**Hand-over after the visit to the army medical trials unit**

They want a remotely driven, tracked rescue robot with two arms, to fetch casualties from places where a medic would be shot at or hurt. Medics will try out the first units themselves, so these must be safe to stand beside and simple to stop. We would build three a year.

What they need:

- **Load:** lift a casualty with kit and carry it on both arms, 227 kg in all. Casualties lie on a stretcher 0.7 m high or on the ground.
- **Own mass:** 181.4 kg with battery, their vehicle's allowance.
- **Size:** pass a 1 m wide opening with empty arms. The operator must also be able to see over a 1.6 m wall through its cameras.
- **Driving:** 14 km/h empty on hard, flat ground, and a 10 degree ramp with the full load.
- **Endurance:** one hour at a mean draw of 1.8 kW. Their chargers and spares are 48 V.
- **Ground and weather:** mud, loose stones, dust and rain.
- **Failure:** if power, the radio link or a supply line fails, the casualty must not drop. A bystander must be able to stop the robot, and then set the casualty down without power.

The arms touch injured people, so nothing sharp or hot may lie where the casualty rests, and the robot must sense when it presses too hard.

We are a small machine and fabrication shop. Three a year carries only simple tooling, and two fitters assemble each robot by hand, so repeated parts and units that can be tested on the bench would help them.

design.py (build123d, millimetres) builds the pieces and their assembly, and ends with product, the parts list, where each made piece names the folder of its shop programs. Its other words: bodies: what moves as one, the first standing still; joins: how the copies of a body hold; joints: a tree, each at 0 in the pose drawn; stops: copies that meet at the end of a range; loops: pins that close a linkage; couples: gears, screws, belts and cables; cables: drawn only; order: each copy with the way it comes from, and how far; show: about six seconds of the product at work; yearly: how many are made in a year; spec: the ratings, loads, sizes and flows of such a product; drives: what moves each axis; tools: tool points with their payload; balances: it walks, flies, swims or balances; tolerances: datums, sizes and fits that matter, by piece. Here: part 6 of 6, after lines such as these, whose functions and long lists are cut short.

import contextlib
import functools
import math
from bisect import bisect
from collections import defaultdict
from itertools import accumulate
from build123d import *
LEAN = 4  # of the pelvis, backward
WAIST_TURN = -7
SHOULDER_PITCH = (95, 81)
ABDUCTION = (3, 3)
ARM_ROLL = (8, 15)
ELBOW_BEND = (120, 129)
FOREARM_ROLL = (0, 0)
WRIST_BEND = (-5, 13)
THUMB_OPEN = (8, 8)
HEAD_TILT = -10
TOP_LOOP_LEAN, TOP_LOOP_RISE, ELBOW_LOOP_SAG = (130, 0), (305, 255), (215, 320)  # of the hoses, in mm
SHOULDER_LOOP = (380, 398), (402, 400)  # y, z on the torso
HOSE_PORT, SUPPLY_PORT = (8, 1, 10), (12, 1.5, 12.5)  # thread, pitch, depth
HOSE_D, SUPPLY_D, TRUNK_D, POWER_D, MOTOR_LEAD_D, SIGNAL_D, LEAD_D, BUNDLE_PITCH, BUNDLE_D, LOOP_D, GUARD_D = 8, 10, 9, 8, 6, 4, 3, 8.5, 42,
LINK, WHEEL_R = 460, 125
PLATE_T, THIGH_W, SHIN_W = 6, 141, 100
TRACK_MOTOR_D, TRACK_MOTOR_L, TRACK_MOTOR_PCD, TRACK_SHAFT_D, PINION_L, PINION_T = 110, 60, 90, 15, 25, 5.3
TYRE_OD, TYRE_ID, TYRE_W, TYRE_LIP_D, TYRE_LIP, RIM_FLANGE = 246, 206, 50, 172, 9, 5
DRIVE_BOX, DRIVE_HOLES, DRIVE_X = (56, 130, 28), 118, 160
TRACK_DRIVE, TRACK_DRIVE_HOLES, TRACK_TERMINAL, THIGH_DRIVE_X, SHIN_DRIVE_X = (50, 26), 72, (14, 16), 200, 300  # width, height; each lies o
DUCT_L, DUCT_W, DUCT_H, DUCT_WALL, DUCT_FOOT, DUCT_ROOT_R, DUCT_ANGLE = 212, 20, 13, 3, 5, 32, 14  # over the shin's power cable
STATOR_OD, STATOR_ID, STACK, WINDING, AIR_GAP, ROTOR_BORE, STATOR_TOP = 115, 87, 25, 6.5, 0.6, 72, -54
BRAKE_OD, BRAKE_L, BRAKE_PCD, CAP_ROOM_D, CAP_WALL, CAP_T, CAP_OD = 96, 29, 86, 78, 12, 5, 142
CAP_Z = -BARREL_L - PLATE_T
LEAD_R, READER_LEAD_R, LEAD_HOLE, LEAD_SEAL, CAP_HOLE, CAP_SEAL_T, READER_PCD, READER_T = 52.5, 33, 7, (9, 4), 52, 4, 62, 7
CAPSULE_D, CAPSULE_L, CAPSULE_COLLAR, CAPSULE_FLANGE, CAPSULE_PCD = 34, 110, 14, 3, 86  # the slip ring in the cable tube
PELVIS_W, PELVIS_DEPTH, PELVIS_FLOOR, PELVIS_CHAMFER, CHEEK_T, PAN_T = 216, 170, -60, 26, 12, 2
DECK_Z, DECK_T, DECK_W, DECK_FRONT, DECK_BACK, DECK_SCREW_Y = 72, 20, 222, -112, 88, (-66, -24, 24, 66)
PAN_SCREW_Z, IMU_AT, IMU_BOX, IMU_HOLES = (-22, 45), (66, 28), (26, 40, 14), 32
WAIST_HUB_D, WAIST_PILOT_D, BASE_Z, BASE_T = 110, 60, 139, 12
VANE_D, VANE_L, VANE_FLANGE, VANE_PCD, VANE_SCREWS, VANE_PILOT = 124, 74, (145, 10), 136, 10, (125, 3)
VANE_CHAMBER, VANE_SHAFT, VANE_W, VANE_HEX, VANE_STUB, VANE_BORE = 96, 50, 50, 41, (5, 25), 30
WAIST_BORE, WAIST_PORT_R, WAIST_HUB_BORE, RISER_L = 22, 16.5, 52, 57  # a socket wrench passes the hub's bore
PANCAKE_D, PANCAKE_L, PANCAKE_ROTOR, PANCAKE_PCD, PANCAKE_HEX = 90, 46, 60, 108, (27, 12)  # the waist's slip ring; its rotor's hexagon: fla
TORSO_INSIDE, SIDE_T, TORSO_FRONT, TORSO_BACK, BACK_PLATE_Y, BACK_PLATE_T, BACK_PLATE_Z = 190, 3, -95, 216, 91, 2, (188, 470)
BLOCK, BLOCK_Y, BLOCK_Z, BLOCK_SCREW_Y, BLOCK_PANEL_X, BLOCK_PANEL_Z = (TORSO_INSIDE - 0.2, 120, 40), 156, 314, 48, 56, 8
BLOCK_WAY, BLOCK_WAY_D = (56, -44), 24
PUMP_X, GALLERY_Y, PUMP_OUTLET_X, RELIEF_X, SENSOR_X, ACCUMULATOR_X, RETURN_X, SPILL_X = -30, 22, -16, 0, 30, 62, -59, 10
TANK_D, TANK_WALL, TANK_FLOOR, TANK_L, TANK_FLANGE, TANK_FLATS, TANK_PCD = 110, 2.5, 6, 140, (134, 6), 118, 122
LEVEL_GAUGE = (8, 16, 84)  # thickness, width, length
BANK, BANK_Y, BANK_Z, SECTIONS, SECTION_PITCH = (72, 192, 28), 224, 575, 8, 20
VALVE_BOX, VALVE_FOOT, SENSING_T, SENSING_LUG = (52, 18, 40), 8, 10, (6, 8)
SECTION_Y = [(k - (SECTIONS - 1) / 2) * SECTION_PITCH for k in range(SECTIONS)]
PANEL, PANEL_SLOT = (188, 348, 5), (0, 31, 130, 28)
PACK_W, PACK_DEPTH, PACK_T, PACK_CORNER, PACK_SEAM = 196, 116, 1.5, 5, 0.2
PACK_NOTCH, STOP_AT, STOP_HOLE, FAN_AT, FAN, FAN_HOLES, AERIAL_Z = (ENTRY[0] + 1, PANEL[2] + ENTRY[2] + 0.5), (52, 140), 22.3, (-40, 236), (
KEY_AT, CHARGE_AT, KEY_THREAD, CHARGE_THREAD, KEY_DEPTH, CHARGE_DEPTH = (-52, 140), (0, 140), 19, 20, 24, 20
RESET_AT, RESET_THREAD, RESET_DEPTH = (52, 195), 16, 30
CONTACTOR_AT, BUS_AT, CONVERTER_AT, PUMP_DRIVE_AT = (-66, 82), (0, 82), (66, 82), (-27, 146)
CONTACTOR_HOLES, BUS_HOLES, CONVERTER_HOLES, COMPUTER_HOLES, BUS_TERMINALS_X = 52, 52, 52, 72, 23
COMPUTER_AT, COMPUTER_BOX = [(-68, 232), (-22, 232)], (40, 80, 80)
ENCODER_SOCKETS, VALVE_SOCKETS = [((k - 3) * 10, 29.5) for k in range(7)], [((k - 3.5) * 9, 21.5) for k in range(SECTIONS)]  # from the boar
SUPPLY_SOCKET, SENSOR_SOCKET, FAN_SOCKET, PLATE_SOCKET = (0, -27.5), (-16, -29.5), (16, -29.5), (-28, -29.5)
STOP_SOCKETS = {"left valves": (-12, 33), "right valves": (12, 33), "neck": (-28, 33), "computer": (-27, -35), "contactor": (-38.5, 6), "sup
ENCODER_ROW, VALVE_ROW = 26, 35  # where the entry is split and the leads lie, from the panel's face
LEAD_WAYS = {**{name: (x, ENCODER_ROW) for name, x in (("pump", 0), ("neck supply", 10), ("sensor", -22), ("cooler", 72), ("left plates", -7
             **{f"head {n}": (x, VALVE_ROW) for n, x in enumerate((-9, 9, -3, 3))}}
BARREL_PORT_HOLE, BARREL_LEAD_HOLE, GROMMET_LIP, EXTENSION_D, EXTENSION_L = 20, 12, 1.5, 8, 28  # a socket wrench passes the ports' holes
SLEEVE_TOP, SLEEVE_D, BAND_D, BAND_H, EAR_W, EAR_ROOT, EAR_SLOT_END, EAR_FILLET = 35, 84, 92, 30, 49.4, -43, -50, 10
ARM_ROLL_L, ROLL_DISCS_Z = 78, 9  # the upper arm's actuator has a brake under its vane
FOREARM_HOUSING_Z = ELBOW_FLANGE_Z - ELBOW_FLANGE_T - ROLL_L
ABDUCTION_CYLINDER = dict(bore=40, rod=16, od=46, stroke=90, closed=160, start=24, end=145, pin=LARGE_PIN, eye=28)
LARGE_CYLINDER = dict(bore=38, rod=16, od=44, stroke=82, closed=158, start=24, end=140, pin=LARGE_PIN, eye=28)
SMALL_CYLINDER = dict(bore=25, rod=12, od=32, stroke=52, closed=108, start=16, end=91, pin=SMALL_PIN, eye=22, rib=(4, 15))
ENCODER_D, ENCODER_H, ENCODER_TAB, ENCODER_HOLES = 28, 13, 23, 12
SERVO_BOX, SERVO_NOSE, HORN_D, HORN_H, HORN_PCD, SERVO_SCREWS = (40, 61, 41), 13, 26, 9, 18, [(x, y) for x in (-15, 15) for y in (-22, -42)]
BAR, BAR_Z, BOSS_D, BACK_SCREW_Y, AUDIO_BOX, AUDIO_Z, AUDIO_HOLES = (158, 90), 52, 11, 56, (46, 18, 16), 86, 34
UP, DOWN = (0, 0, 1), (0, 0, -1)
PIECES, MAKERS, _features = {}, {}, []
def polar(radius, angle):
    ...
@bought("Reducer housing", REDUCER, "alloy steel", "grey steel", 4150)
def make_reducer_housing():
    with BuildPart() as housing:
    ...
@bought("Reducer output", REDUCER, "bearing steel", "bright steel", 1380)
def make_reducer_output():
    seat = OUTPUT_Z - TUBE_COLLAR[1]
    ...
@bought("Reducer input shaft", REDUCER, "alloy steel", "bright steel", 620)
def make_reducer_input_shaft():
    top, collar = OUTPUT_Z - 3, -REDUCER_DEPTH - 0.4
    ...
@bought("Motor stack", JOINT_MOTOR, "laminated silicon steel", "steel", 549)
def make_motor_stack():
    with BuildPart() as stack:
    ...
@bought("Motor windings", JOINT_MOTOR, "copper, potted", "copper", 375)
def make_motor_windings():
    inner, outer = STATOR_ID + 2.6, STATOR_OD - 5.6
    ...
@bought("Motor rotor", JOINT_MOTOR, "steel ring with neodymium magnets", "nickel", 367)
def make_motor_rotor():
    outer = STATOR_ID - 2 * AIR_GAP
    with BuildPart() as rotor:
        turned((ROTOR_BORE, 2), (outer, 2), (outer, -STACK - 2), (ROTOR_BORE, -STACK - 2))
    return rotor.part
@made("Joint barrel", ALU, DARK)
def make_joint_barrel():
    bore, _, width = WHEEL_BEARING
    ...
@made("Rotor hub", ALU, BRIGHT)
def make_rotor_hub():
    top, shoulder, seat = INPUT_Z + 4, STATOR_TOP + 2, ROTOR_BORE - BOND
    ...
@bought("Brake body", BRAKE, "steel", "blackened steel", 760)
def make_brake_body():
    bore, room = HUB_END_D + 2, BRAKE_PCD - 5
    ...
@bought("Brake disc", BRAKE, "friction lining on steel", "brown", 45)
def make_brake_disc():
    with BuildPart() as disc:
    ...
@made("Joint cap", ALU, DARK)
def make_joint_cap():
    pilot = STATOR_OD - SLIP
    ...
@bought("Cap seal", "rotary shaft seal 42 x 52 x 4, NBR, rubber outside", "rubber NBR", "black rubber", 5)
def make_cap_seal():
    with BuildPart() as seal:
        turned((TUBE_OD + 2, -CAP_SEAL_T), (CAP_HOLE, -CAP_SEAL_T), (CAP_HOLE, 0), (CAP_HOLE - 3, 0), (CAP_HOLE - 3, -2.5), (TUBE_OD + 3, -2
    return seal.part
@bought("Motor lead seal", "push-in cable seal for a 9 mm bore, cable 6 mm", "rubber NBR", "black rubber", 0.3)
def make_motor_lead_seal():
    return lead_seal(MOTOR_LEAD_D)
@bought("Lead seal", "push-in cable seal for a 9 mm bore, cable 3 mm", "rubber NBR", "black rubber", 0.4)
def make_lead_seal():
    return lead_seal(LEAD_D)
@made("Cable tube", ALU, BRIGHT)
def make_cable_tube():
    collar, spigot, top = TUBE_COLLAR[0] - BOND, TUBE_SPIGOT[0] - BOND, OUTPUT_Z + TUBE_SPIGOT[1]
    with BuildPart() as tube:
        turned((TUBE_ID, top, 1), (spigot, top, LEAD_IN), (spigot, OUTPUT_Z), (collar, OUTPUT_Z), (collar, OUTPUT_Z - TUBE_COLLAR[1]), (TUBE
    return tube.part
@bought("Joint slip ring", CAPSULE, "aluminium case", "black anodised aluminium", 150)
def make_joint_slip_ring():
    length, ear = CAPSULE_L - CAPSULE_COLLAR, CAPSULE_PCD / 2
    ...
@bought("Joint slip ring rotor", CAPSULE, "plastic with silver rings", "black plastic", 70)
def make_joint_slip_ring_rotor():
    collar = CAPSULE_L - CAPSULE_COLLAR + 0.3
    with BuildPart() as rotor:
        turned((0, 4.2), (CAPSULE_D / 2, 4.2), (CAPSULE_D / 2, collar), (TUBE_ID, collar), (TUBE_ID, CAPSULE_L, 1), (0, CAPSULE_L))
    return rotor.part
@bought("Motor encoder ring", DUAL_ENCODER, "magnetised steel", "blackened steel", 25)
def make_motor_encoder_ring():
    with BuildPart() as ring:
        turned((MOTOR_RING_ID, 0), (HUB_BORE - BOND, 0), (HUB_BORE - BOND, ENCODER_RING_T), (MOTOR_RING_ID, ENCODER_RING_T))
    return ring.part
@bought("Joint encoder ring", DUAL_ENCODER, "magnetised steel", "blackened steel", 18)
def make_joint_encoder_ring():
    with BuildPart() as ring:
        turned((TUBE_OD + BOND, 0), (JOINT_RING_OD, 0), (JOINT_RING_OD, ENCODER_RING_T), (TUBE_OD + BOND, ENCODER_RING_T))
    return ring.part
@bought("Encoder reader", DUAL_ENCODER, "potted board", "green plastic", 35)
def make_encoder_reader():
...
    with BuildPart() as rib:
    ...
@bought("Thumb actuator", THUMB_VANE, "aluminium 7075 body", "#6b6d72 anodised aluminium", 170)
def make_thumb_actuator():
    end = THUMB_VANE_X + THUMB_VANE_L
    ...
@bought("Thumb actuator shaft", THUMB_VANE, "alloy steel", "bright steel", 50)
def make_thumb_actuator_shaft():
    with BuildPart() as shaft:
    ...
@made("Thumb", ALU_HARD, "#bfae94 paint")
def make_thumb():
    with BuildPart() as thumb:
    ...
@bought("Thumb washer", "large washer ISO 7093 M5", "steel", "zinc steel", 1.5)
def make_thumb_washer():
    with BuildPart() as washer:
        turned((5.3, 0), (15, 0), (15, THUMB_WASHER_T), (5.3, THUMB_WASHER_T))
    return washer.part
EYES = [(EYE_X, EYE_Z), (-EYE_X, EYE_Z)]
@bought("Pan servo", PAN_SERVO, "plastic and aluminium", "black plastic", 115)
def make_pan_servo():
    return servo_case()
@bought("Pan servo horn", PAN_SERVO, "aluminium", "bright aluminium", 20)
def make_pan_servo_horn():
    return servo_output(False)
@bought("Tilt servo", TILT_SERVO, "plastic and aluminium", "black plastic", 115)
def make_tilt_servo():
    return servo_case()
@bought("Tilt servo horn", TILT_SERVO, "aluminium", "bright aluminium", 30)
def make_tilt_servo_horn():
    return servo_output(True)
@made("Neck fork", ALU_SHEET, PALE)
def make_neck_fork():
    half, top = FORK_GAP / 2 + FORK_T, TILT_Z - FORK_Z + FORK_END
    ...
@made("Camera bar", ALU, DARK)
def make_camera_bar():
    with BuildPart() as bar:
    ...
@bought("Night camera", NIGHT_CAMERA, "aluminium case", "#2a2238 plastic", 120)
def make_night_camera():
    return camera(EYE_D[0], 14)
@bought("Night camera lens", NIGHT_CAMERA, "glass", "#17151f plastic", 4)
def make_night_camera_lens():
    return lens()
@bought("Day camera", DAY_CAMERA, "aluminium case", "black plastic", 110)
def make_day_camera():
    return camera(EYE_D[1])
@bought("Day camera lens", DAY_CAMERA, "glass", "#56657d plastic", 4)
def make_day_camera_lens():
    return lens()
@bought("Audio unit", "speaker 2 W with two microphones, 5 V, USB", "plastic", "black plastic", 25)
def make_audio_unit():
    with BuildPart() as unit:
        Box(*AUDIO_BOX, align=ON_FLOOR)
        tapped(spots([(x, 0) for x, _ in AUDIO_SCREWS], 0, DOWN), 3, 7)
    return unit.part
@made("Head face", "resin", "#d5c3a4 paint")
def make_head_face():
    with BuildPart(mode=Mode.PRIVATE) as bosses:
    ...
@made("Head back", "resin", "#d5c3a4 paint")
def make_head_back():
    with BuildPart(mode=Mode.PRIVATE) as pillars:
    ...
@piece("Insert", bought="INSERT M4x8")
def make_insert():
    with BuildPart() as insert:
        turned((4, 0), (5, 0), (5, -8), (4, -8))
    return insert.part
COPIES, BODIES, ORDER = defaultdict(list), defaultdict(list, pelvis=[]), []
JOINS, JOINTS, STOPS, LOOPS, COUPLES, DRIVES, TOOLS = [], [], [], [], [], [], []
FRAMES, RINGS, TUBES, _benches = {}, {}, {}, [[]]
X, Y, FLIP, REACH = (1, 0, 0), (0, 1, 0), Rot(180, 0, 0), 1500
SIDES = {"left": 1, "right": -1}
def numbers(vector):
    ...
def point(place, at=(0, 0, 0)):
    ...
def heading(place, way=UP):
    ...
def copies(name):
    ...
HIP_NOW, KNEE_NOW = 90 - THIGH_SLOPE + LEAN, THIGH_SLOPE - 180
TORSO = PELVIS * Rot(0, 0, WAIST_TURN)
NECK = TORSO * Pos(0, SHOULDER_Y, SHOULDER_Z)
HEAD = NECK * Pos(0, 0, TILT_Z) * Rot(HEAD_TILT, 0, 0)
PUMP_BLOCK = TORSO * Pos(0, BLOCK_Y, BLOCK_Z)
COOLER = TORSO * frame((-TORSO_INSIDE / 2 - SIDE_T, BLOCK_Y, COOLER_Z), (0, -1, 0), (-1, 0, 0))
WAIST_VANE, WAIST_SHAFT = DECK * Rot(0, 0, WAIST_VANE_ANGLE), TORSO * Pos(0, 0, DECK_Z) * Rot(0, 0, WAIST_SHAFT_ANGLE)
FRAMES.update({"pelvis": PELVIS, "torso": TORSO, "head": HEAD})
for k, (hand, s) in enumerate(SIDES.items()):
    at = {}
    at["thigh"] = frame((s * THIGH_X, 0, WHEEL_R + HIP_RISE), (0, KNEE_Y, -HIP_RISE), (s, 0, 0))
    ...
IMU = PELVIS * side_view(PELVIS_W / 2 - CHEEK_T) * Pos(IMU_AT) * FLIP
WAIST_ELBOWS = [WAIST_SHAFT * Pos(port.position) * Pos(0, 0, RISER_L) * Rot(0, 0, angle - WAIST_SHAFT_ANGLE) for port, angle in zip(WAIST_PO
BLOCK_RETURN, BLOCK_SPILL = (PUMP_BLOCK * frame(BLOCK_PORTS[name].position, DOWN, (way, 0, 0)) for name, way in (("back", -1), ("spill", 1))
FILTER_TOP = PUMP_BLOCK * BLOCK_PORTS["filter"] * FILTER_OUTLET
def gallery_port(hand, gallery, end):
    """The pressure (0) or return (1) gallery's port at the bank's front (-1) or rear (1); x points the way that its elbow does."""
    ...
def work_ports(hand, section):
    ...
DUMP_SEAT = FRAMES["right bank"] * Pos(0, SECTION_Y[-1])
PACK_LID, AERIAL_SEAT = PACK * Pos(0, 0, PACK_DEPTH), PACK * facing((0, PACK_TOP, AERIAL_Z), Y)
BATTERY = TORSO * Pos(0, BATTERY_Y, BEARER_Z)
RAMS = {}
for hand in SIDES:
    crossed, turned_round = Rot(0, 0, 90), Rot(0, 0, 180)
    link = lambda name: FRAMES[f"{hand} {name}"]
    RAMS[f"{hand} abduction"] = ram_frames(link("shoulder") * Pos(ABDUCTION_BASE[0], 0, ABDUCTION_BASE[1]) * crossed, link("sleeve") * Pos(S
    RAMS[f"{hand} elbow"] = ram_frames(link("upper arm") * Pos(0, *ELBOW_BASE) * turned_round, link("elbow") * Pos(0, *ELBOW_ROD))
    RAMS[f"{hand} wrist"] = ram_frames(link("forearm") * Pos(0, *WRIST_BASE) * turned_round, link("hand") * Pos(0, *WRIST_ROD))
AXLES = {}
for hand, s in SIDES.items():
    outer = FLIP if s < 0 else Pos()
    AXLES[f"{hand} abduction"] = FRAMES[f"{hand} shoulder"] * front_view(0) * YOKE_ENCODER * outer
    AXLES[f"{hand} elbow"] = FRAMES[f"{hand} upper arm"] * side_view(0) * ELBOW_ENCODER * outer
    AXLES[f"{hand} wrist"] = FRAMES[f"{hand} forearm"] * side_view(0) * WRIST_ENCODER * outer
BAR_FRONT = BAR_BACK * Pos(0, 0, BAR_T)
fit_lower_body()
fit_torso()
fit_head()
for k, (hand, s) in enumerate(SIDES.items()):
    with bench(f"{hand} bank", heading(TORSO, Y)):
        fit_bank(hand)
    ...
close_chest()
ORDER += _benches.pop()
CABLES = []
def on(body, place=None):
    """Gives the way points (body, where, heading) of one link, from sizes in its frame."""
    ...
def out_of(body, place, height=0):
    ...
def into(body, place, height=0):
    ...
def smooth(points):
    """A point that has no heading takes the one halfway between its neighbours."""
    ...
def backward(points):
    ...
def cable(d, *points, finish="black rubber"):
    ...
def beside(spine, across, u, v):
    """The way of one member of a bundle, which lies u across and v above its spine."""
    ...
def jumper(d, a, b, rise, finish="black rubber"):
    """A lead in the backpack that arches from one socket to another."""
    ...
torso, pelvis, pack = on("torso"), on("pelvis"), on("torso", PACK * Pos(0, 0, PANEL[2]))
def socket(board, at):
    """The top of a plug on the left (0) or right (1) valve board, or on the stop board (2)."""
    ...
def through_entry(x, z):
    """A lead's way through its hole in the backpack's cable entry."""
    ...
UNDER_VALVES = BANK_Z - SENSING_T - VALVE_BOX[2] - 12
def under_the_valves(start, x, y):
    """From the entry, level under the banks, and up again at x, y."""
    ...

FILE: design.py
def fork_tail(j, k):
    """The dump valve's outer (0) fork feeds the shoulders' brakes and its inner (1) one the upper arms'; k: the left (0) or right (1) arm's."""
    return out_of("torso", work_ports("right", SECTIONS - 1)[j] * FORK_TAILS[1 - k], FITTING_L)

def lay_arm_hoses(hand, s, k):
    """Two hoses and an encoder's lead for each joint; they leave the bank as one bundle."""
    link = lambda name: f"{hand} {name}"
    sleeve, shoulder = on(link("sleeve"), FRAMES[link("roll")]), on(link("shoulder"))
    upper, elbow, forearm, palm = (on(link(name)) for name in ("upper arm", "elbow", "forearm", "hand"))
    # The bundle arches behind the head and is tied at the spine's first and fourth point. Between them it hangs in a free loop, 740 long, of which the arm overhead takes up 660
    spine = smooth([torso(s * 85, 234, 770, s, 0, 0), torso(s * 190, 262, 630), torso(s * 265, *SHOULDER_LOOP[k]), sleeve(0, 155, 130, 0, 0.2, -1), upper(0, 180, -220, 0, -0.05, -1), elbow(0, 115, 10, 0, 0, -1)])
    cable(BUNDLE_D, *spine[:-1], finish="black fabric")  # its sleeve, from whose seam the branches come out
    arm_top, roll_seat = FRAMES[link("roll")] * Pos(0, 0, SLEEVE_TOP), FRAMES[link("elbow")] * Pos(0, 0, FOREARM_HOUSING_Z)
    ram_ports = lambda name, size: [into(link(f"{name} cylinder"), RAMS[link(name)][0] * port, BURST_L + FITTING_L) for port in cylinder_ports(size)]
    encoder = lambda name, fork, grip: into(link(fork), AXLES[link(name)], grip / 2 + ENCODER_H)
    lean, rise, sag = TOP_LOOP_LEAN[k], TOP_LOOP_RISE[k], ELBOW_LOOP_SAG[k]
    top_loop = lambda x, out=0: [sleeve(lean / 3 + x, 85 + out, rise - 70), sleeve(lean + x, 20, rise + out, 0, -1, 0), sleeve(lean / 2 + x, -30 - out, rise - 50)]
    cable(LOOP_D, *smooth([spine[3], *top_loop(0), into(link("sleeve"), arm_top, ARM_ROLL_L)])[1:-1], finish="black fabric")
    # On the forearm they keep to its back, off the face that carries, in sleeves that hold a pinhole's jet
    to_wrist = lambda x: [elbow(x, 118, -80), forearm(x, 84, -190), forearm(1.6 * x, 74, -240)]
    to_thumb = lambda x: [elbow(48 + x, 88, -90), forearm(62 + x, 36, -230), forearm(68 + x, 34, -325), palm(46 + x, 30, 4)]
    for way, end in ((to_wrist, forearm(0, 69, -290)), (to_thumb, palm(44, -5, -23))):
        cable(GUARD_D, *smooth([spine[-1], *way(0), end])[:-1], finish="black fabric")
    branches = [  # points of the spine that it follows, the hoses' way on, their ends, and the lead's way on
        (4, lambda x: [upper(x, sag - 50, -70), upper(x, sag, -170, 0, 0, -1), upper(x, sag - 55, -258)], ram_ports("elbow", LARGE_CYLINDER)[::-1],
         [upper(s * 30, 150, -200), upper(s * 75, 60, -320), encoder("elbow", "upper arm", ELBOW_GRIP)]),
        (6, lambda x: [elbow(6 * x, 90, -70)], [into(link("elbow"), roll_seat * port, FITTING_L) for port in ROLL_SIDE_PORTS[::-1]],
         [into(link("elbow"), roll_seat * ROLL_SIDE_PLUG, PLUG_H)]),
        (6, to_wrist, ram_ports("wrist", SMALL_CYLINDER)[::-1],
         [*to_wrist(s * 7)[:2], forearm(s * 44, 62, -280), forearm(s * 66, 24, -360), encoder("wrist", "forearm", WRIST_GRIP)]),
        (6, to_thumb, [into(link("hand"), FRAMES[link("thumb vane")] * port, FITTING_L) for port in THUMB_PORTS],
         [*to_thumb(7), palm(72, 18, -20), palm(80, -12, -39, 0, -1, -0.3), into(link("hand"), FRAMES[link("thumb vane")] * THUMB_PLUG)]),
        (4, lambda x: [shoulder(-50, -s * 125, 285 + x, -1, 0, -0.2), shoulder(-132, -s * 55, 268 + x, 0, s, 0)], ram_ports("abduction", ABDUCTION_CYLINDER),
         [encoder("abduction", "shoulder", PIVOT_GRIP)]),
        (3, top_loop, [into(link("sleeve"), arm_top * port, BURST_L + FITTING_L) for port in ROLL_END_PORTS[::-1]],
         [*top_loop(0, 7), into(link("sleeve"), arm_top * ROLL_END_PLUG, PLUG_H)]),
    ]
    rearward, encoders, valves = Vector(heading(TORSO, Y)), [socket(k, at) for at in ENCODER_SOCKETS[::s]], [socket(k, at) for at in VALVE_SOCKETS[::s]]
    for section, (shared, way_on, ends, lead) in enumerate(branches):
        u, v = section // 2 - 1, 2 * (section % 2) - 1.5
        for j, (port, end) in enumerate(zip(work_ports(hand, section + 1), ends)):
            cable(HOSE_D, out_of("torso", port, FITTING_L), *beside(spine[:shared], rearward, u * BUNDLE_PITCH, s * (v + j) * BUNDLE_PITCH), *way_on((j - 0.5) * BUNDLE_PITCH), end)
        x, y = s * (13 - 4 * (section % 3)), 222 + 4 * (section // 3)
        cable(LEAD_D, pack(*encoders[section], *UP), *under_the_valves((encoders[section][0], ENCODER_ROW), x, y), torso(x, y, 655, *UP),
              *beside(spine[:shared], rearward, (section % 2 - 0.5) * BUNDLE_PITCH, (section // 2 - 1) * BUNDLE_PITCH), *lead)
    vane = FRAMES[link("vane")]
    for port, end in zip(work_ports(hand, 0), VANE_SIDE_PORTS[::-1]):
        start, stop = out_of("torso", port, FITTING_L), into("torso", vane * end, BURST_L + FITTING_L)
        cable(HOSE_D, start, ("torso", (start[1] + stop[1]) / 2 + start[2] * 38, (stop[1] - start[1]).normalized()), stop)
    cable(HOSE_D, fork_tail(0, k), *[torso(20, 250, 705)] * (s > 0), torso(s * 132, 150, 690), into("torso", FRAMES[link("cartridge")] * HOLD_PORT, FITTING_L))
    cable(HOSE_D, fork_tail(1, k), *beside(spine[:4], rearward, HOSE_D / 2 - BUNDLE_D / 2, 0), sleeve(-42, 112, 52), into(link("sleeve"), arm_top * ROLL_BRAKE_PORT, FITTING_L))
    cable(LEAD_D, pack(*encoders[-1], *UP), *through_entry(encoders[-1][0], ENCODER_ROW), torso(s * 15, 232, UNDER_VALVES + 5), torso(s * 12, 190, 560), torso(s * 14, 135, 640), torso(s * 32, 102, 655),
          into("torso", vane * VANE_SIDE_PLUG, PLUG_H + EXTENSION_L))
    for plug, y in zip(valves, SECTION_Y):
        dump = (hand, y) == ("right", SECTION_Y[-1])
        cable(LEAD_D, pack(*plug, *UP), *under_the_valves((plug[0], VALVE_ROW), s * (TORSO_INSIDE - BANK[0]) / 2, BANK_Y + y), *[on("torso", DUMP_SEAT)(0, 0, -VALVE_BOX[2], *UP)] * dump)
    tap, (x, row) = on("torso", FRAMES[link("bank")] * Pos(-s * (BANK[0] + SENSING_LUG[0]) / 2, 0, -SENSING_T / 2)), LEAD_WAYS[link("plates")]
    cable(LEAD_D, pack(*socket(k, PLATE_SOCKET), *UP), pack(x, 305, 32, *Y), *under_the_valves((x, row), s * 20, BANK_Y + BANK[1] / 2), tap(0, BANK[1] / 2, -16, *UP),
          tap(0, SECTION_Y[-1] + 6, 0, 0, -1, 0), tap(0, SECTION_Y[0] - SENSING_LUG[1] / 2, 0, 0, -1, 0))


def lay_supply_hoses():
    tip = lambda place: on("torso", place)(SUPPLY_FITTING_L, 0, ELBOW_H, *X)
    cooler_in, cooler_out = (COOLER * port for port in COOLER_PORTS)
    cable(SUPPLY_D, out_of("torso", FILTER_TOP, SUPPLY_FITTING_L), torso(55, 146, 510), *backward([tip(gallery_port("left", 0, -1))]))
    for gallery in (0, 1):
        left, right = (gallery_port(hand, gallery, 1) for hand in SIDES)
        reach = BANK_Y + BANK[1] / 2 + SUPPLY_FITTING_L + (left.position - right.position).length / 2.4
        cable(SUPPLY_D, out_of("torso", left, SUPPLY_FITTING_L), torso(0, reach, BANK_Z + BANK[2] / 2, -1, 0, 0), into("torso", right, SUPPLY_FITTING_L))
    cable(SUPPLY_D, tip(gallery_port("right", 1, -1)), torso(-130, 116, 552, *DOWN), into("torso", cooler_in, SUPPLY_FITTING_L))
    cable(SUPPLY_D, out_of("torso", cooler_out, SUPPLY_FITTING_L), torso(-120, 200, 300, *DOWN), torso(-114, 167, 268, 0.15, -1, 0), *backward([tip(BLOCK_RETURN)]))
    cable(MOTOR_LEAD_D, on("torso", BLOCK_SPILL)(SPILL_TAIL[0], 0, SPILL_TAIL[1], *X), torso(102, BLOCK_Y - GALLERY_Y, UNDER_BATTERY, *DOWN))  # the tank's overflow, away from battery and casualty


UNDER_BATTERY = BASE_Z + BASE_T + 12


def down_the_waist(x, y):
    """To the slip ring's rotor. It all turns with the torso, so nothing twists."""
    return [torso(1.2 * x, y + 30, UNDER_BATTERY + y / 2, 0, -1, 0), torso(x, y, BASE_Z - 5, *DOWN), torso(x, y, DECK_Z - VANE_L, *DOWN)]


def out_of_the_waist(angle, drop=0):
    return pelvis(*polar(PANCAKE_D / 2, angle), DECK_Z - VANE_L - PANCAKE_L / 2 - drop, *polar(1, angle), 0)


def lay_waist_hoses():
    """Both ends of each turn with the torso."""
    level = DECK_Z + VANE_STUB[1] + RISER_L + BANJO_H
    ways_in = [[], [torso(53, 16, level, 0, -1, 0)]]
    for j, (port, end, way_in) in enumerate(zip(work_ports("left", SECTIONS - 1), WAIST_ELBOWS, ways_in)):
        x = (j - 0.5) * (HOSE_D + 1)
        cable(HOSE_D, out_of("torso", port, FITTING_L), torso(18 + 4 * x, 255, 676), torso(x, 195, 620, *DOWN), torso(x + 6, 172, 535), torso(BLOCK_WAY[0] + x, BLOCK_Y + BLOCK_WAY[1], 400, *DOWN),
              torso(BLOCK_WAY[0] + x, BLOCK_Y + BLOCK_WAY[1], 200, *DOWN), torso(46 + 1.6 * x, 74, level, -0.3 * (1 - j), -1, 0), *way_in, on("torso", end)(FITTING_L, 0, BANJO_H, -1, 0, 0))


def lay_track_leads(link, motor, phases, feedback):
    """From a track's drive to the shoulder of its motor; phases and feedback: the angles there. Gives the drive's terminal for the rail."""
    terminal = lambda i, j, *way: on(link, FRAMES[f"{link} drive"])(i * TRACK_TERMINAL[0], j * TRACK_TERMINAL[1], TRACK_DRIVE[1], *way)
    for d, start, angle in [*((MOTOR_LEAD_D, terminal(-1, j, *UP), angle) for j, angle in zip((-1, 0, 1), phases)), (SIGNAL_D, terminal(1, 1, *UP), feedback)]:
        end = on(link, FRAMES[link] * Pos(motor, 0))(*polar(TRACK_MOTOR_D / 2 - 8, angle), TRACK_MOTOR_L - 14, *DOWN)
        rise = (end[1] - start[1]).dot(start[2])
        across = end[1] - start[1] - start[2] * rise
        arch = [(link, start[1] + across / 2 + start[2] * (rise + across.length / 2), across.normalized())]
        cable(d, start, *arch * (start[2].dot(end[2]) < 0), end)
    return terminal(1, -1, *DOWN)


def lay_leg_cables(hand, s):
    thigh, shin, duct = on(f"{hand} thigh"), on(f"{hand} shin"), on(f"{hand} shin", FRAMES[f"{hand} duct"])
    hip, knee = (on(f"{hand} thigh", FRAMES[f"{hand} {joint} drive"]) for joint in ("hip", "knee"))
    plug = lambda i, j, *way: thigh(DRIVE_X + 14 * i, 34 * s * j, DRIVE_BOX[2], *way)
    cap, face, motor, lying, bend = CAP_Z - CAP_T, THIGH_W + PLATE_T + CAP_T, LINK - CHAIN_CENTRES, TRUNK_D / 2 + 0.3, 3 * TRUNK_D
    level, past_the_tyre = THIGH_W + PLATE_T / 2, TYRE_OD / 2 + 3
    in_the_slot = lambda y: [thigh(past_the_tyre - 18, y, level, *X), thigh(past_the_tyre, y, level, *X), thigh(past_the_tyre + bend, y, level - bend, *DOWN)]
    stator, rotor = cap - CAPSULE_FLANGE, cap + CAPSULE_L  # a joint's slip ring; each trunk ends on both its sides
    cable(TRUNK_D, pack(-s * 18, 90, 32, *UP), pack(-s * 19, 61, 61, 0, -1, 0), pack(-s * 20, 28, 32, *DOWN), torso(s * 18, 190, UNDER_BATTERY, 0, -1, 0), *down_the_waist(s * 4.7, 0))
    cable(TRUNK_D, out_of_the_waist(90 - 90 * s), pelvis(s * (PELVIS_W / 2 + 2), 0, 0, s, 0, 0), on("pelvis", FRAMES[f"{hand} hip drive"])(0, 0, rotor, *DOWN))
    cable(TRUNK_D, hip(0, 0, stator, *DOWN), thigh(bend, 0, face + CAPSULE_FLANGE + bend, *X), thigh(70, 0, face + 11, 1, 0, -0.8), *in_the_slot(0), plug(1, 1, *DOWN))
    leads = [(MOTOR_LEAD_D, 1, LEAD_R, STATOR_TOP - STACK - WINDING), (LEAD_D, -1, LEAD_R, CAP_Z + CAP_WALL + 4), (LEAD_D, 0, READER_LEAD_R, CAP_Z)]  # motor, brake, encoders
    for n, (d, end, r, z) in enumerate(leads):
        x, y = r * (end or 1), s * (9, -8, -12)[n]
        start = lambda drive_frame: [drive_frame(x, 0, z, *DOWN), drive_frame(x, 0, cap, *DOWN)]
        cable(d, *start(hip), thigh(3.5 * d - x, y, face + 3.5 * d, *X), *[thigh(60, y, face + d, *X)] * (x > 0), *in_the_slot(y), thigh(DRIVE_X - 14, s * (26 + 7 * n), DRIVE_BOX[2], *DOWN))
        window = 199 + 2 * n, -s * (54, 61, 66)[n]
        cable(d, *start(knee), thigh(LINK + x - 21, -s * 9, -32, -1, -s * 0.3, 0), thigh(300, -s * (54 + 6 * n), -30), thigh(window[0] + 26, window[1], -30, -1, 0, 0), thigh(*window, -4, *UP), thigh(*window, 32, *UP),
              thigh(174, -s * (47 + n), 60), thigh(DRIVE_X - 14, -s * (40 - 6 * n), DRIVE_BOX[2], *DOWN))
    cable(POWER_D, plug(1, 0, *UP), lay_track_leads(f"{hand} thigh", motor, (216, 198, 180), 160))
    cable(TRUNK_D, plug(-1, 0, *UP), thigh(173, s * 30, 66), thigh(200, s * 60, 28, *DOWN), thigh(200, s * 60, -8, *DOWN), thigh(234, s * 57, -40, *X), thigh(380, s * 25, -44), thigh(LINK - 30, s * 6, -46), knee(0, 0, stator, *UP))
    cable(TRUNK_D, on(f"{hand} shin", FRAMES[f"{hand} knee drive"])(0, 0, rotor, *UP), shin(0, 0, 10, *UP), duct(-18, 0, lying - bend, *UP), duct(bend - 18, 0, lying, *X), duct(DUCT_L - 18, 0, lying, *X),
          duct(DUCT_L - 18 + bend, 0, lying - bend, *DOWN), shin(244, -s * 50, 56, *X), shin(288, -s * 34 - 8, 58), lay_track_leads(f"{hand} shin", CHAIN_CENTRES, (-20, 0, 20), 42))


def lay_power_cables():
    battery = on("torso", BATTERY * BATTERY_PLUG)
    for x, end, colour in ((-6, (BUS_AT[0] - 28, BUS_AT[1] - 4, 32), "red rubber"), (6, (BUS_AT[0] - 34, BUS_AT[1] + 14, 32), "black rubber")):
        cable(POWER_D, battery(x, 0, 0, *UP), battery(x, 0, 28, *UP), torso(66 + x, -26, UNDER_BATTERY - 2, 0.4, 1, 0), torso(74 + x, 20, UNDER_BATTERY - 2, *Y), torso(74 + x, 110, UNDER_BATTERY - 2, *Y), pack(-50 - x, 27, 0, *UP), pack(-50 - x, 29, end[2], *UP), pack((end[0] - 50 - x) / 2, (29 + end[1]) / 2, end[2] + 28), pack(*end, *DOWN), finish=colour)
    jumper(POWER_D, (BUS_AT[0] - 4, BUS_AT[1] + 2, 32), (CONTACTOR_AT[0] - 10, CONTACTOR_AT[1], 60), 98, "red rubber")
    jumper(POWER_D, (CONTACTOR_AT[0] + 10, CONTACTOR_AT[1], 60), (BUS_AT[0], BUS_AT[1] - 12, 32), 86, "red rubber")
    cable(SIGNAL_D, out_of("torso", PACK_LID * Pos(CHARGE_AT) * FLIP, CHARGE_DEPTH), pack(BUS_AT[0] + 10, BUS_AT[1] + 14, 32, *DOWN))
    cable(LEAD_D, out_of("torso", PACK_LID * Pos(KEY_AT) * FLIP, KEY_DEPTH), pack(-34, 128, 72, 1, -0.4, 0), pack(60, 98, 62, 1, -0.4, 0), pack(CONVERTER_AT[0] + 16, CONVERTER_AT[1] + 6, 30, *DOWN))
    jumper(SIGNAL_D, (BUS_AT[0] + 31, BUS_AT[1] + 10, 32), (CONVERTER_AT[0] - 4, CONVERTER_AT[1] + 10, 30), 50)
    jumper(POWER_D, (BUS_AT[0] - 4, BUS_AT[1] + 16, 32), (PUMP_DRIVE_AT[0] - 34, PUMP_DRIVE_AT[1] - 14, DRIVE_BOX[2]), 62)
    cable(TRUNK_D, pack(PUMP_DRIVE_AT[0] + 34, PUMP_DRIVE_AT[1] + 14, DRIVE_BOX[2], *UP), pack(4, 192, 58, *Y), pack(3.5, 270, 54), *through_entry(*LEAD_WAYS["pump"]), torso(-5, 213, 532, 0, -1, 0),
          into("torso", PUMP_BLOCK * Pos(PUMP_X, 0, BLOCK[2]) * PUMP_MOTOR_PLUG, PLUG_H))


def lay_control_cables():
    outlet = lambda n: (CONVERTER_AT[0] - 14 + 6 * n, CONVERTER_AT[1] + 16, 30)
    port = lambda n, x, z, end=-1: pack(COMPUTER_AT[n][0] + x, COMPUTER_AT[n][1] + end * (COMPUTER_HOLES - 10) / 2, z, 0, end, 0)  # in a computer's lower (-1) or upper (1) end
    stop = {name: socket(2, at) for name, at in STOP_SOCKETS.items()}
    jumper(SIGNAL_D, (*CONVERTER_AT, 30), stop["supply"], 48)
    for n in (0, 1):
        cable(SIGNAL_D, port(n, 0, 50), pack(COMPUTER_AT[n][0] + 22, 170, 51), pack(outlet(n)[0] - 18, 110 + 5 * n, 50), pack(*outlet(n), *DOWN))
    cable(SIGNAL_D, port(0, 10, 68), pack(sum(x for x, _ in COMPUTER_AT) / 2, 188, 68, *X), *backward([port(1, -10, 68)]))
    cable(LEAD_D, port(1, 14, 36), pack(6, 187, 36, *X), pack(*stop["computer"], *DOWN))
    cable(LEAD_D, port(0, 10, 40), pack(-44, 176, 42), pack(PUMP_DRIVE_AT[0], PUMP_DRIVE_AT[1] + 14, DRIVE_BOX[2], *DOWN))
    cable(LEAD_D, pack(*stop["contactor"], *UP), pack(10, 218, 40, 0, -1, 0), pack(12, 170, 48), pack(-50, 108, 70), pack(CONTACTOR_AT[0], CONTACTOR_AT[1] + 14, 52, *DOWN))
    terminal = lambda n: (BUS_AT[0] + BUS_TERMINALS_X, BUS_AT[1] + 5 * n - 17.5, 32)
    jumper(SIGNAL_D, stop["drives"], terminal(0), 58)
    for n, side in ((1, -1), (2, 1)):  # the cores of the safe rail and CAN, where they fan out of each leg's trunk
        jumper(LEAD_D, terminal(n), (side * 18, 97, 32), 48)
    jumper(LEAD_D, terminal(7), (PUMP_DRIVE_AT[0] + 34, PUMP_DRIVE_AT[1] - 14, DRIVE_BOX[2]), 50)
    for k, hand in enumerate(SIDES):
        jumper(SIGNAL_D, stop[f"{hand} valves"], socket(k, SUPPLY_SOCKET), (40, 28)[k])
    cable(SIGNAL_D, pack(*stop["button"], *UP), pack(58, 168, 40, 0, -1, 0), into("torso", PACK_LID * Pos(STOP_AT) * FLIP, STOP_DEPTH))
    cable(LEAD_D, pack(*stop["reset"], *UP), into("torso", PACK_LID * Pos(RESET_AT) * FLIP, RESET_DEPTH))
    fan = socket(0, FAN_SOCKET)
    cable(LEAD_D, pack(*fan, *UP), pack(*fan[:2], 86, *UP), pack(fan[0], FAN_AT[1] + FAN[0] / 2, PACK_DEPTH - PANEL[2] - PACK_T - FAN[1] / 2, 0, -1, 0))
    cable(LEAD_D, port(1, 8, 70, 1), into("torso", AERIAL_SEAT * FLIP, 10))
    cable(LEAD_D, pack(*socket(0, SENSOR_SOCKET), *UP), pack(-48, 300, 32), *through_entry(*LEAD_WAYS["sensor"]), torso(24, 232, UNDER_VALVES + 2, 0, -1, 0), torso(30, 178, 470, *DOWN), into("torso", PUMP_BLOCK * BLOCK_PORTS["sensor"], SENSOR_L))
    gauge = PUMP_X - (TANK_D + LEVEL_GAUGE[0]) / 2
    cable(LEAD_D, pack(*socket(1, SENSOR_SOCKET), *UP), pack(40, 258, 42), pack(70, 170, 46), pack(56, 48, 40), pack(52, PANEL_SLOT[1], 4, *DOWN), torso(-66, 198, UNDER_BATTERY + 3), torso(gauge, BLOCK_Y + 15, UNDER_BATTERY + 2, 0, -1, 0),
          torso(gauge, BLOCK_Y, BLOCK_Z + TANK_FLOOR - TANK_L, *UP))
    cable(LEAD_D, pack(*socket(1, FAN_SOCKET), *UP), pack(68, 302, 32, *Y), *through_entry(*LEAD_WAYS["cooler"]), torso(-73, 234, UNDER_VALVES, 0, -1, 0), torso(-80, 196, 496), torso(-TORSO_INSIDE / 2 - SIDE_T, 182, 480, -1, 0, 0))
    for y, end in ((7.5, [out_of_the_waist(35), pelvis(62, 48, -6), pelvis(66, 58, 16), into("pelvis", IMU, IMU_BOX[2])]), (-7.5, [out_of_the_waist(215, 12), pelvis(-44, -46, -37), into("pelvis", WAIST_VANE * VANE_END_PLUG, PLUG_H)])):
        cable(LEAD_D, port(1, 6 + y / 2, 62), pack(4 + y / 2, 150, 68), pack(8 + y / 2, 60, 50), pack(y / 2, 30, 10), torso(-y / 2, 190, UNDER_BATTERY, 0, -1, 0), *down_the_waist(0, y))
        cable(LEAD_D, *end)
    head, neck = on("head"), on("torso", NECK)
    ends = [into("head", BAR_FRONT * Pos(at) * FLIP) for at in EYES + [(0, AUDIO_Z)]] + [head(0, SERVO_BOX[0] / 2, 30, 0, -1, 0)]
    for n, end in enumerate(ends):
        x = (6, -6, 2, -2)[n]
        way_up = [port(0, 8 * n - 12, 60, 1), pack(-x - 30, 305, 52), *through_entry(*LEAD_WAYS[f"head {n}"]), torso(x, 240, 560), torso(x, 188, 650), neck(x, 128, 142, 0, -1, 0), neck(x, 76, 98, 0, -1, 0), neck(x, 44, 128)]
        cable(LEAD_D, *way_up, head(x, 36, -58, *UP), head((end[1] - HEAD.position).dot(Vector(heading(HEAD, X))) * 0.7 + x / 2, 40, (16, 16, 50, 8)[n]), end)
    cable(LEAD_D, pack(*stop["neck"], *UP), pack(15, 285, 34, *Y), *through_entry(*LEAD_WAYS["neck supply"]), torso(-2, 236, 535), torso(10, 208, 575), torso(10, 170, 640), neck(10, 100, 104, 0, -1, 0), neck(-6, SERVO_NOSE, 100, 0, -1, 0))
    cable(LEAD_D, head(8, SERVO_BOX[0] / 2, 10, *Y), head(12, 38, -14, *DOWN), head(12, 36, -58, *DOWN), neck(14, 60, 138, *Y), neck(16, 82, 116, *DOWN), neck(12, 60, 94, 0, -1, 0), neck(6, SERVO_NOSE, 100, 0, -1, 0))


for k, (hand, s) in enumerate(SIDES.items()):
    lay_arm_hoses(hand, s, k)
    lay_leg_cables(hand, s)
lay_supply_hoses()
lay_waist_hoses()
lay_power_cables()
lay_control_cables()

def listed(name):
    """A piece's entry, with the threads of bought units, and those by which two made pieces screw together."""
    entry, threads = PIECES[name], []
    for feature in getattr(MAKERS[name], "features", []):
        if feature["kind"] == "thread":
            threads.append({"male": feature["male"], "d": feature["d"], "pitch": feature["pitch"], "from": [0, 0, feature["z"][0]], "to": [0, 0, feature["z"][1]]})
        elif "tap" in feature and "bought" in entry:
            threads.append({"male": False, "d": feature["tap"], "pitch": feature["pitch"], "from": numbers(feature["at"]), "to": numbers(feature["at"] + feature["along"] * feature["tap_depth"])})
    return {**entry, "threads": threads} if threads else entry


def posture(hip, shin, shoulder, abduction, roll, elbow, turn, wrist, thumb, waist, pan, tilt, tracks):
    """Joint values from angles that count from the straight, standing pose; shin counts from plumb, and is 90 when it lies level behind the knee. The limbs move as mirror images."""
    moves = {"waist": waist - WAIST_TURN, "neck pan": pan, "neck tilt": tilt - HEAD_TILT}
    for k, (hand, s) in enumerate(SIDES.items()):
        limb = {"hip": hip - HIP_NOW, "knee": shin + LEAN - hip - KNEE_NOW, "thigh track": tracks, "shin track": tracks, "shoulder": shoulder - SHOULDER_PITCH[k], "abduction": abduction - ABDUCTION[k],
                "arm roll": s * roll - ARM_ROLL[k], "elbow": elbow - ELBOW_BEND[k], "forearm roll": s * turn - FOREARM_ROLL[k], "wrist": wrist - WRIST_BEND[k], "thumb": thumb - THUMB_OPEN[k]}
        moves.update({f"{hand} {joint}": value for joint, value in limb.items()})
    return moves


SHOW = [
    {"move": posture(4, 0, 105, 28, 15, 50, 40, -20, 70, -20, -30, -15, 360), "seconds": 2.2},
    {"move": posture(-56, 90, 22, 6, 0, 64, 0, -10, 70, 0, 0, 18, 540), "seconds": 2.2},
    {"move": posture(-54, 90, 16, 6, -8, 92, 0, 40, 5, 0, 0, 8, 540), "seconds": 1.1},
    {"move": posture(-44, 90, 16, 6, -8, 92, -10, 40, 5, 30, 35, 0, 180), "seconds": 1.5},
]

FLOWS = [  # from the pump to the filter, and along each bank's pressure gallery
    {"of": "oil", "bar": 210, "bore": 5, "in": point(PUMP_BLOCK, (PUMP_OUTLET_X, GALLERY_Y, 3)), "out": point(PUMP_BLOCK * BLOCK_PORTS["filter"], (0, 0, -3))},
    *({"of": "oil", "bar": 210, "bore": 4, "in": point(gallery_port(hand, 0, 1), (0, 0, -3)), "out": point(gallery_port(hand, 0, -1), (0, 0, -2 * SUPPLY_PORT[2]))} for hand in SIDES),
]

if __name__ == "__main__":
    assembly = Compound(children=[
        *copies("Reducer housing"),  # Reducer housing
        *copies("Reducer output"),  # Reducer output
        *copies("Reducer input shaft"),  # Reducer input shaft
        *copies("Motor stack"),  # Motor stack
        *copies("Motor windings"),  # Motor windings
        *copies("Motor rotor"),  # Motor rotor
        *copies("Joint barrel"),  # Joint barrel
        *copies("Rotor hub"),  # Rotor hub
        *copies("Brake body"),  # Brake body
        *copies("Brake disc"),  # Brake disc
        *copies("Joint cap"),  # Joint cap
        *copies("Cap seal"),  # Cap seal
        *copies("Motor lead seal"),  # Motor lead seal
        *copies("Lead seal"),  # Lead seal
        *copies("Cable tube"),  # Cable tube
        *copies("Joint slip ring"),  # Joint slip ring
        *copies("Joint slip ring rotor"),  # Joint slip ring rotor
        *copies("Motor encoder ring"),  # Motor encoder ring
        *copies("Joint encoder ring"),  # Joint encoder ring
        *copies("Encoder reader"),  # Encoder reader
        *copies("Servo drive"),  # Servo drive
        *copies("Wheel bearing outer ring"),  # Wheel bearing outer ring
        *copies("Wheel bearing inner ring"),  # Wheel bearing inner ring
        *copies("Wheel nut"),  # Wheel nut
        *copies("Track wheel"),  # Track wheel
        *copies("Guide ring"),  # Guide ring
        *copies("Clamp ring"),  # Clamp ring
        *copies("Ring sprocket"),  # Ring sprocket
        *copies("Motor sprocket"),  # Motor sprocket
        *copies("Chain"),  # Chain
        *copies("Track motor"),  # Track motor
        *copies("Track motor shaft"),  # Track motor shaft
        *copies("Track drive"),  # Track drive
        *copies("Track cord"),  # Track cord
        *copies("Track"),  # Track
        *copies("Tyre rim"),  # Tyre rim
        *copies("Hip tyre"),  # Hip tyre
        *copies("Road wheel"),  # Road wheel
        *copies("Road bearing outer ring"),  # Road bearing outer ring
        *copies("Road bearing inner ring"),  # Road bearing inner ring
        *copies("Circlip"),  # Circlip
        *copies("Thigh post"),  # Thigh post
        *copies("Shin post"),  # Shin post
        *copies("Chain skid"),  # Chain skid
        *copies("Chain cover"),  # Chain cover
        *copies("Guard standoff"),  # Guard standoff
        *copies("Cable duct"),  # Cable duct
        *copies("Thigh inner plate"),  # Thigh inner plate
        *copies("Thigh outer plate"),  # Thigh outer plate
        *copies("Shin inner plate"),  # Shin inner plate
        *copies("Shin outer plate"),  # Shin outer plate
        *copies("Shin hub"),  # Shin hub
        *copies("Jack block"),  # Jack block
        *copies("Jack nut"),  # Jack nut
        *copies("Pelvis cheek"),  # Pelvis cheek
        *copies("Pelvis brace"),  # Pelvis brace
        *copies("Pelvis pan"),  # Pelvis pan
        *copies("Pelvis deck"),  # Pelvis deck
        *copies("Inertial unit"),  # Inertial unit
        *copies("Waist bearing outer ring"),  # Waist bearing outer ring
        *copies("Waist bearing inner ring"),  # Waist bearing inner ring
        *copies("Waist hub"),  # Waist hub
        *copies("Waist actuator"),  # Waist actuator
        *copies("Waist actuator shaft"),  # Waist actuator shaft
        *copies("Waist slip ring"),  # Waist slip ring
        *copies("Waist slip ring rotor"),  # Waist slip ring rotor
        *copies("Torso base"),  # Torso base
        *copies("Frame side"),  # Frame side
        *copies("Frame back"),  # Frame back
        *copies("Frame front"),  # Frame front
        *copies("Shoulder barrel"),  # Shoulder barrel
        *copies("Grommet"),  # Grommet
        *copies("Socket extension"),  # Socket extension
        *copies("Barrel ring"),  # Barrel ring
        *copies("Neck bridge"),  # Neck bridge
        *copies("Neck foot"),  # Neck foot
        *copies("Barrel strip"),  # Barrel strip
        *copies("Torso tie"),  # Torso tie
        *copies("Chest plate"),  # Chest plate
        *copies("Battery"),  # Battery
        *copies("Pump block"),  # Pump block
        *copies("Pump coupling"),  # Pump coupling
        *copies("Pump"),  # Pump
        *copies("Pump motor"),  # Pump motor
        *copies("Reservoir"),  # Reservoir
        *copies("Reservoir bellows"),  # Reservoir bellows
        *copies("Level gauge"),  # Level gauge
        *copies("Reservoir seal"),  # Reservoir seal
        *copies("Accumulator"),  # Accumulator
        *copies("Pressure filter"),  # Pressure filter
        *copies("Pressure sensor"),  # Pressure sensor
        *copies("Relief valve"),  # Relief valve
        *copies("Tank relief valve"),  # Tank relief valve
        *copies("Oil cooler"),  # Oil cooler
        *copies("Valve manifold"),  # Valve manifold
        *copies("Valve"),  # Valve
        *copies("Dump valve"),  # Dump valve
        *copies("Lowering knob"),  # Lowering knob
        *copies("Release knob"),  # Release knob
        *copies("Sensing plate"),  # Sensing plate
        *copies("Hose fitting"),  # Hose fitting
        *copies("Burst valve"),  # Burst valve
        *copies("Hose fork"),  # Hose fork
        *copies("Hose elbow"),  # Hose elbow
        *copies("Port riser"),  # Port riser
        *copies("Supply fitting"),  # Supply fitting
        *copies("Supply elbow"),  # Supply elbow
        *copies("Pressure gauge"),  # Pressure gauge
        *copies("Manifold plug"),  # Manifold plug
        *copies("Filler plug"),  # Filler plug
        *copies("Electronics panel"),  # Electronics panel
        *copies("Panel guard"),  # Panel guard
        *copies("Entry base"),  # Entry base
        *copies("Entry comb"),  # Entry comb
        *copies("Entry cap"),  # Entry cap
        *copies("Backpack post"),  # Backpack post
        *copies("Backpack cover"),  # Backpack cover
        *copies("Contactor"),  # Contactor
        *copies("Bus block"),  # Bus block
        *copies("Converter"),  # Converter
        *copies("Computer"),  # Computer
        *copies("Valve board"),  # Valve board
        *copies("Stop board"),  # Stop board
        *copies("Board spacer"),  # Board spacer
        *copies("Fan"),  # Fan
        *copies("Stop button"),  # Stop button
        *copies("Stop button ring"),  # Stop button ring
        *copies("Aerial"),  # Aerial
        *copies("Aerial nut"),  # Aerial nut
        *copies("Key switch"),  # Key switch
        *copies("Key switch nut"),  # Key switch nut
        *copies("Reset button"),  # Reset button
        *copies("Reset button nut"),  # Reset button nut
        *copies("Charge socket"),  # Charge socket
        *copies("Charge socket nut"),  # Charge socket nut
        *copies("Shoulder actuator"),  # Shoulder actuator
        *copies("Shoulder actuator shaft"),  # Shoulder actuator shaft
        *copies("Shoulder cartridge"),  # Shoulder cartridge
        *copies("Shoulder brake"),  # Shoulder brake
        *copies("Shoulder brake hub"),  # Shoulder brake hub
        *copies("Drum key"),  # Drum key
        *copies("Drum bearing outer ring"),  # Drum bearing outer ring
        *copies("Drum bearing inner ring"),  # Drum bearing inner ring
        *copies("Shoulder drum"),  # Shoulder drum
        *copies("Drum nut"),  # Drum nut
        *copies("Cylinder anchor"),  # Cylinder anchor
        *copies("Yoke cheek"),  # Yoke cheek
        *copies("Shoulder cylinder"),  # Shoulder cylinder
        *copies("Shoulder cylinder rod"),  # Shoulder cylinder rod
        *copies("Arm roll actuator"),  # Arm roll actuator
        *copies("Arm roll actuator shaft"),  # Arm roll actuator shaft
        *copies("Forearm roll actuator"),  # Forearm roll actuator
        *copies("Forearm roll actuator shaft"),  # Forearm roll actuator shaft
        *copies("Arm sleeve"),  # Arm sleeve
        *copies("Forearm housing"),  # Forearm housing
        *copies("Taper bearing cup"),  # Taper bearing cup
        *copies("Taper bearing cone"),  # Taper bearing cone
        *copies("Spindle nut"),  # Spindle nut
        *copies("Felt ring"),  # Felt ring
        *copies("Roll spindle"),  # Roll spindle
        *copies("Spindle ring"),  # Spindle ring
        *copies("Upper arm plate"),  # Upper arm plate
        *copies("Upper arm spine"),  # Upper arm spine
        *copies("Elbow cylinder"),  # Elbow cylinder
        *copies("Elbow cylinder rod"),  # Elbow cylinder rod
        *copies("Elbow crank"),  # Elbow crank
        *copies("Elbow flange"),  # Elbow flange
        *copies("Wrist plate"),  # Wrist plate
        *copies("Wrist cylinder"),  # Wrist cylinder
        *copies("Wrist cylinder rod"),  # Wrist cylinder rod
        *copies("Pivot pin"),  # Pivot pin
        *copies("Sleeve pin"),  # Sleeve pin
        *copies("Elbow pin"),  # Elbow pin
        *copies("Elbow axle"),  # Elbow axle
        *copies("Wrist pin"),  # Wrist pin
        *copies("Large rod pin"),  # Large rod pin
        *copies("Small rod pin"),  # Small rod pin
        *copies("Pivot bush"),  # Pivot bush
        *copies("Elbow bush"),  # Elbow bush
        *copies("Wrist bush"),  # Wrist bush
        *copies("Small dowel"),  # Small dowel
        *copies("Large dowel"),  # Large dowel
        *copies("Large clip"),  # Large clip
        *copies("Small clip"),  # Small clip
        *copies("Pin encoder"),  # Pin encoder
        *copies("Encoder magnet"),  # Encoder magnet
        *copies("Wrist crank"),  # Wrist crank
        *copies("Palm"),  # Palm
        *copies("Finger sole"),  # Finger sole
        *copies("Finger"),  # Finger
        *copies("Finger rib"),  # Finger rib
        *copies("Thumb actuator"),  # Thumb actuator
        *copies("Thumb actuator shaft"),  # Thumb actuator shaft
        *copies("Thumb"),  # Thumb
        *copies("Thumb washer"),  # Thumb washer
        *copies("Pan servo"),  # Pan servo
        *copies("Pan servo horn"),  # Pan servo horn
        *copies("Tilt servo"),  # Tilt servo
        *copies("Tilt servo horn"),  # Tilt servo horn
        *copies("Neck fork"),  # Neck fork
        *copies("Camera bar"),  # Camera bar
        *copies("Night camera"),  # Night camera
        *copies("Night camera lens"),  # Night camera lens
        *copies("Day camera"),  # Day camera
        *copies("Day camera lens"),  # Day camera lens
        *copies("Audio unit"),  # Audio unit
        *copies("Head face"),  # Head face
        *copies("Head back"),  # Head back
        *copies("Insert"),  # Insert
        *copies("Button screw M3x8"),  # Button screw M3x8
        *copies("Button screw M4x8"),  # Button screw M4x8
        *copies("Button screw M4x10"),  # Button screw M4x10
        *copies("Button screw M4x12"),  # Button screw M4x12
        *copies("Button screw M4x16"),  # Button screw M4x16
        *copies("Button screw M5x10"),  # Button screw M5x10
        *copies("Button screw M5x12"),  # Button screw M5x12
        *copies("Button screw M5x14"),  # Button screw M5x14
        *copies("Button screw M5x16"),  # Button screw M5x16
        *copies("Button screw M5x20"),  # Button screw M5x20
        *copies("Button screw M5x25"),  # Button screw M5x25
        *copies("Button screw M6x12"),  # Button screw M6x12
        *copies("Button screw M6x16"),  # Button screw M6x16
        *copies("Button screw M6x20"),  # Button screw M6x20
        *copies("Button screw M8x12"),  # Button screw M8x12
        *copies("Button screw M8x16"),  # Button screw M8x16
        *copies("Button screw M8x20"),  # Button screw M8x20
        *copies("Cap screw M3x8"),  # Cap screw M3x8
        *copies("Cap screw M3x10"),  # Cap screw M3x10
        *copies("Cap screw M3x12"),  # Cap screw M3x12
        *copies("Cap screw M3x35"),  # Cap screw M3x35
        *copies("Cap screw M4x8"),  # Cap screw M4x8
        *copies("Cap screw M4x10"),  # Cap screw M4x10
        *copies("Cap screw M4x16"),  # Cap screw M4x16
        *copies("Cap screw M4x25"),  # Cap screw M4x25
        *copies("Cap screw M4x45"),  # Cap screw M4x45
        *copies("Cap screw M4x80"),  # Cap screw M4x80
        *copies("Cap screw M5x16"),  # Cap screw M5x16
        *copies("Cap screw M5x30"),  # Cap screw M5x30
        *copies("Cap screw M5x50"),  # Cap screw M5x50
        *copies("Cap screw M6x16"),  # Cap screw M6x16
        *copies("Cap screw M6x20"),  # Cap screw M6x20
        *copies("Cap screw M6x25"),  # Cap screw M6x25
        *copies("Cap screw M6x30"),  # Cap screw M6x30
        *copies("Cap screw M6x60"),  # Cap screw M6x60
        *copies("Cap screw M6x90"),  # Cap screw M6x90
        *copies("Cap screw M6x100"),  # Cap screw M6x100
        *copies("Cap screw M8x20"),  # Cap screw M8x20
        *copies("Cap screw M8x25"),  # Cap screw M8x25
        *copies("Cap screw M8x35"),  # Cap screw M8x35
        *copies("Hexagon screw M6x60"),  # Hexagon screw M6x60
        *copies("Set screw M4x6"),  # Set screw M4x6
        *copies("Set screw M5x8"),  # Set screw M5x8
        *copies("Sunk screw M3x10"),  # Sunk screw M3x10
        *copies("Sunk screw M5x12"),  # Sunk screw M5x12
        *copies("Sunk screw M5x20"),  # Sunk screw M5x20
    ])

product = {
    "name": "Vecna BEAR rescue robot",
    "yearly": 3,
    "pieces": {name: listed(name) for name in PIECES},
    "bodies": dict(BODIES),
    "joins": JOINS,
    "joints": JOINTS,
    "stops": STOPS,
    "loops": LOOPS,
    "couples": COUPLES,
    "drives": DRIVES,
    "tools": TOOLS,
    "balances": True,
    "tolerances": {"together": [["Upper arm spine", "Upper arm plate"], ["Barrel ring", "Shoulder cartridge"]]},
    # Rails; all conductors have PTFE insulation
    #   48 V, 200 A: battery, 8 mm cables (25 mm2), main fuse in the bus block, contactor, switched bar. Its branches, 80 A each: left leg, right leg, pump drive
    #   48 V, 15 A, behind the main fuse and before the contactor: the converter, which the key switch turns on, and the charging socket; 4 mm leads (1.5 mm2)
    #   24 V, 15 A: converter, to the stop board, by two pins a pole. Relay coils, watchdog, stop and reset buttons have a 0.5 A fuse there
    #   safe 24 V, 11.3 A at most, behind the two force-guided relays, in four poles of 6 A; every branch has its fuse on the stop board:
    #     each valve board 4.4 A (fuse 5 A, soft start); the neck's servos 2 A (2.5 A); contactor coil 0.25 A (0.5 A); the bus block's terminal row, which feeds the enable inputs of both trunks and the pump drive, 0.25 A (0.5 A)
    #   12 V, 8 A and 5 V, 3 A: converter, to the two computers, which feed cameras, audio unit and the pelvis's sensors
    # Legs: a 9 mm trunk (2 x 6 mm2, safe 24 V, CAN) runs from the bus block to the 150 A studs of the thigh's servo drive, and on to the shin. It crosses waist, hip and knee through slip rings, so no cable twists
    #   hip and knee motors, 45 A peak in the windings and 25 A each from the rail: the servo drive's two axes, 6 mm leads (3 x 2.5 mm2). Their brakes and ring encoders: its outputs and inputs, 3 mm leads
    #   track motors, 56 A and 200 A peak in the windings: the track drive beside each, three 6 mm leads (16 mm2), and a 4 mm lead for encoder and brake. 200 A x 0.075 x 4 x 70 / 15, less a tenth, is 250 N m at the wheel
    #   a track drive takes 37 A from the rail at most: the peak torque up to 0.35 m/s, 70 N m up to 2.4 m/s, and the top speed on the flat. An 8 mm lead feeds it in the thigh, the knee's trunk in the shin
    #   all four at their peak draw 124 A, which trunk and slow fuse bear for the 10 s that the drives allow it; the mean stays under 60 A, and the whole robot under 200 A
    # Hydraulics
    #   pump motor, 60 A while it charges the accumulator: the backpack's servo drive with both axes in parallel, 9 mm cable (3 x 6 mm2); CAN from the first computer
    #   15 valves and the dump valve, 0.5 A: one bridge each on the valve boards, 3 mm leads
    #   14 encoders of shoulders, arms and thumbs, the pressure sensor (left board) and the level gauge (right board): 5 V and an input each on the valve boards, 3 mm leads
    #   sensing plates: one 3 mm lead a bank, with CAN and 24 V behind a 0.2 A resettable fuse. From the two port pressures and the joint's angle the controller has each joint's torque,
    #     and shuts the valve when it passes what the load that was taken up needs by 150 N at the load point
    #   backpack fan and oil cooler's fan: the fan outputs of the left and the right valve board, each behind a 0.5 A resettable fuse
    # Pelvis: inertial unit and waist encoder, 3 mm leads through the waist's slip ring to the second computer
    # Head: two cameras, audio unit and the two servos' data bus, 3 mm leads up the neck from the first computer; the servos' supply, a 3 mm lead from the stop board
    # Stop button: two contacts, a 4 mm lead to the stop board. It, or a lost heartbeat, drops the safe rail: the valves shut and their checks hold the cylinders, the dump valve empties the accumulator
    #   and vents the brakes of shoulders and upper arms, whose springs close them; the leg drives slow down at 0.2 g and close their brakes, and the contactor opens after 3 s
    #   the red knobs, which face outward, then let the elbows down by hand, and the shoulders once their brakes' release screws are turned in
    # Reset button: a 3 mm lead to the stop board. Only it brings the relays back, and only if both have dropped, which the second computer reads too
    # The ties that bundle hoses and leads, and hold them to the plates on both sides of each joint, aren't drawn
    "cables": CABLES,
    "order": ORDER,
    "show": SHOW,
    "spec": {"grams": 181400, "volts": 48, "watts": 1800, "run_hours": 1, "flows": FLOWS},  # watts: the mean over a mission
}
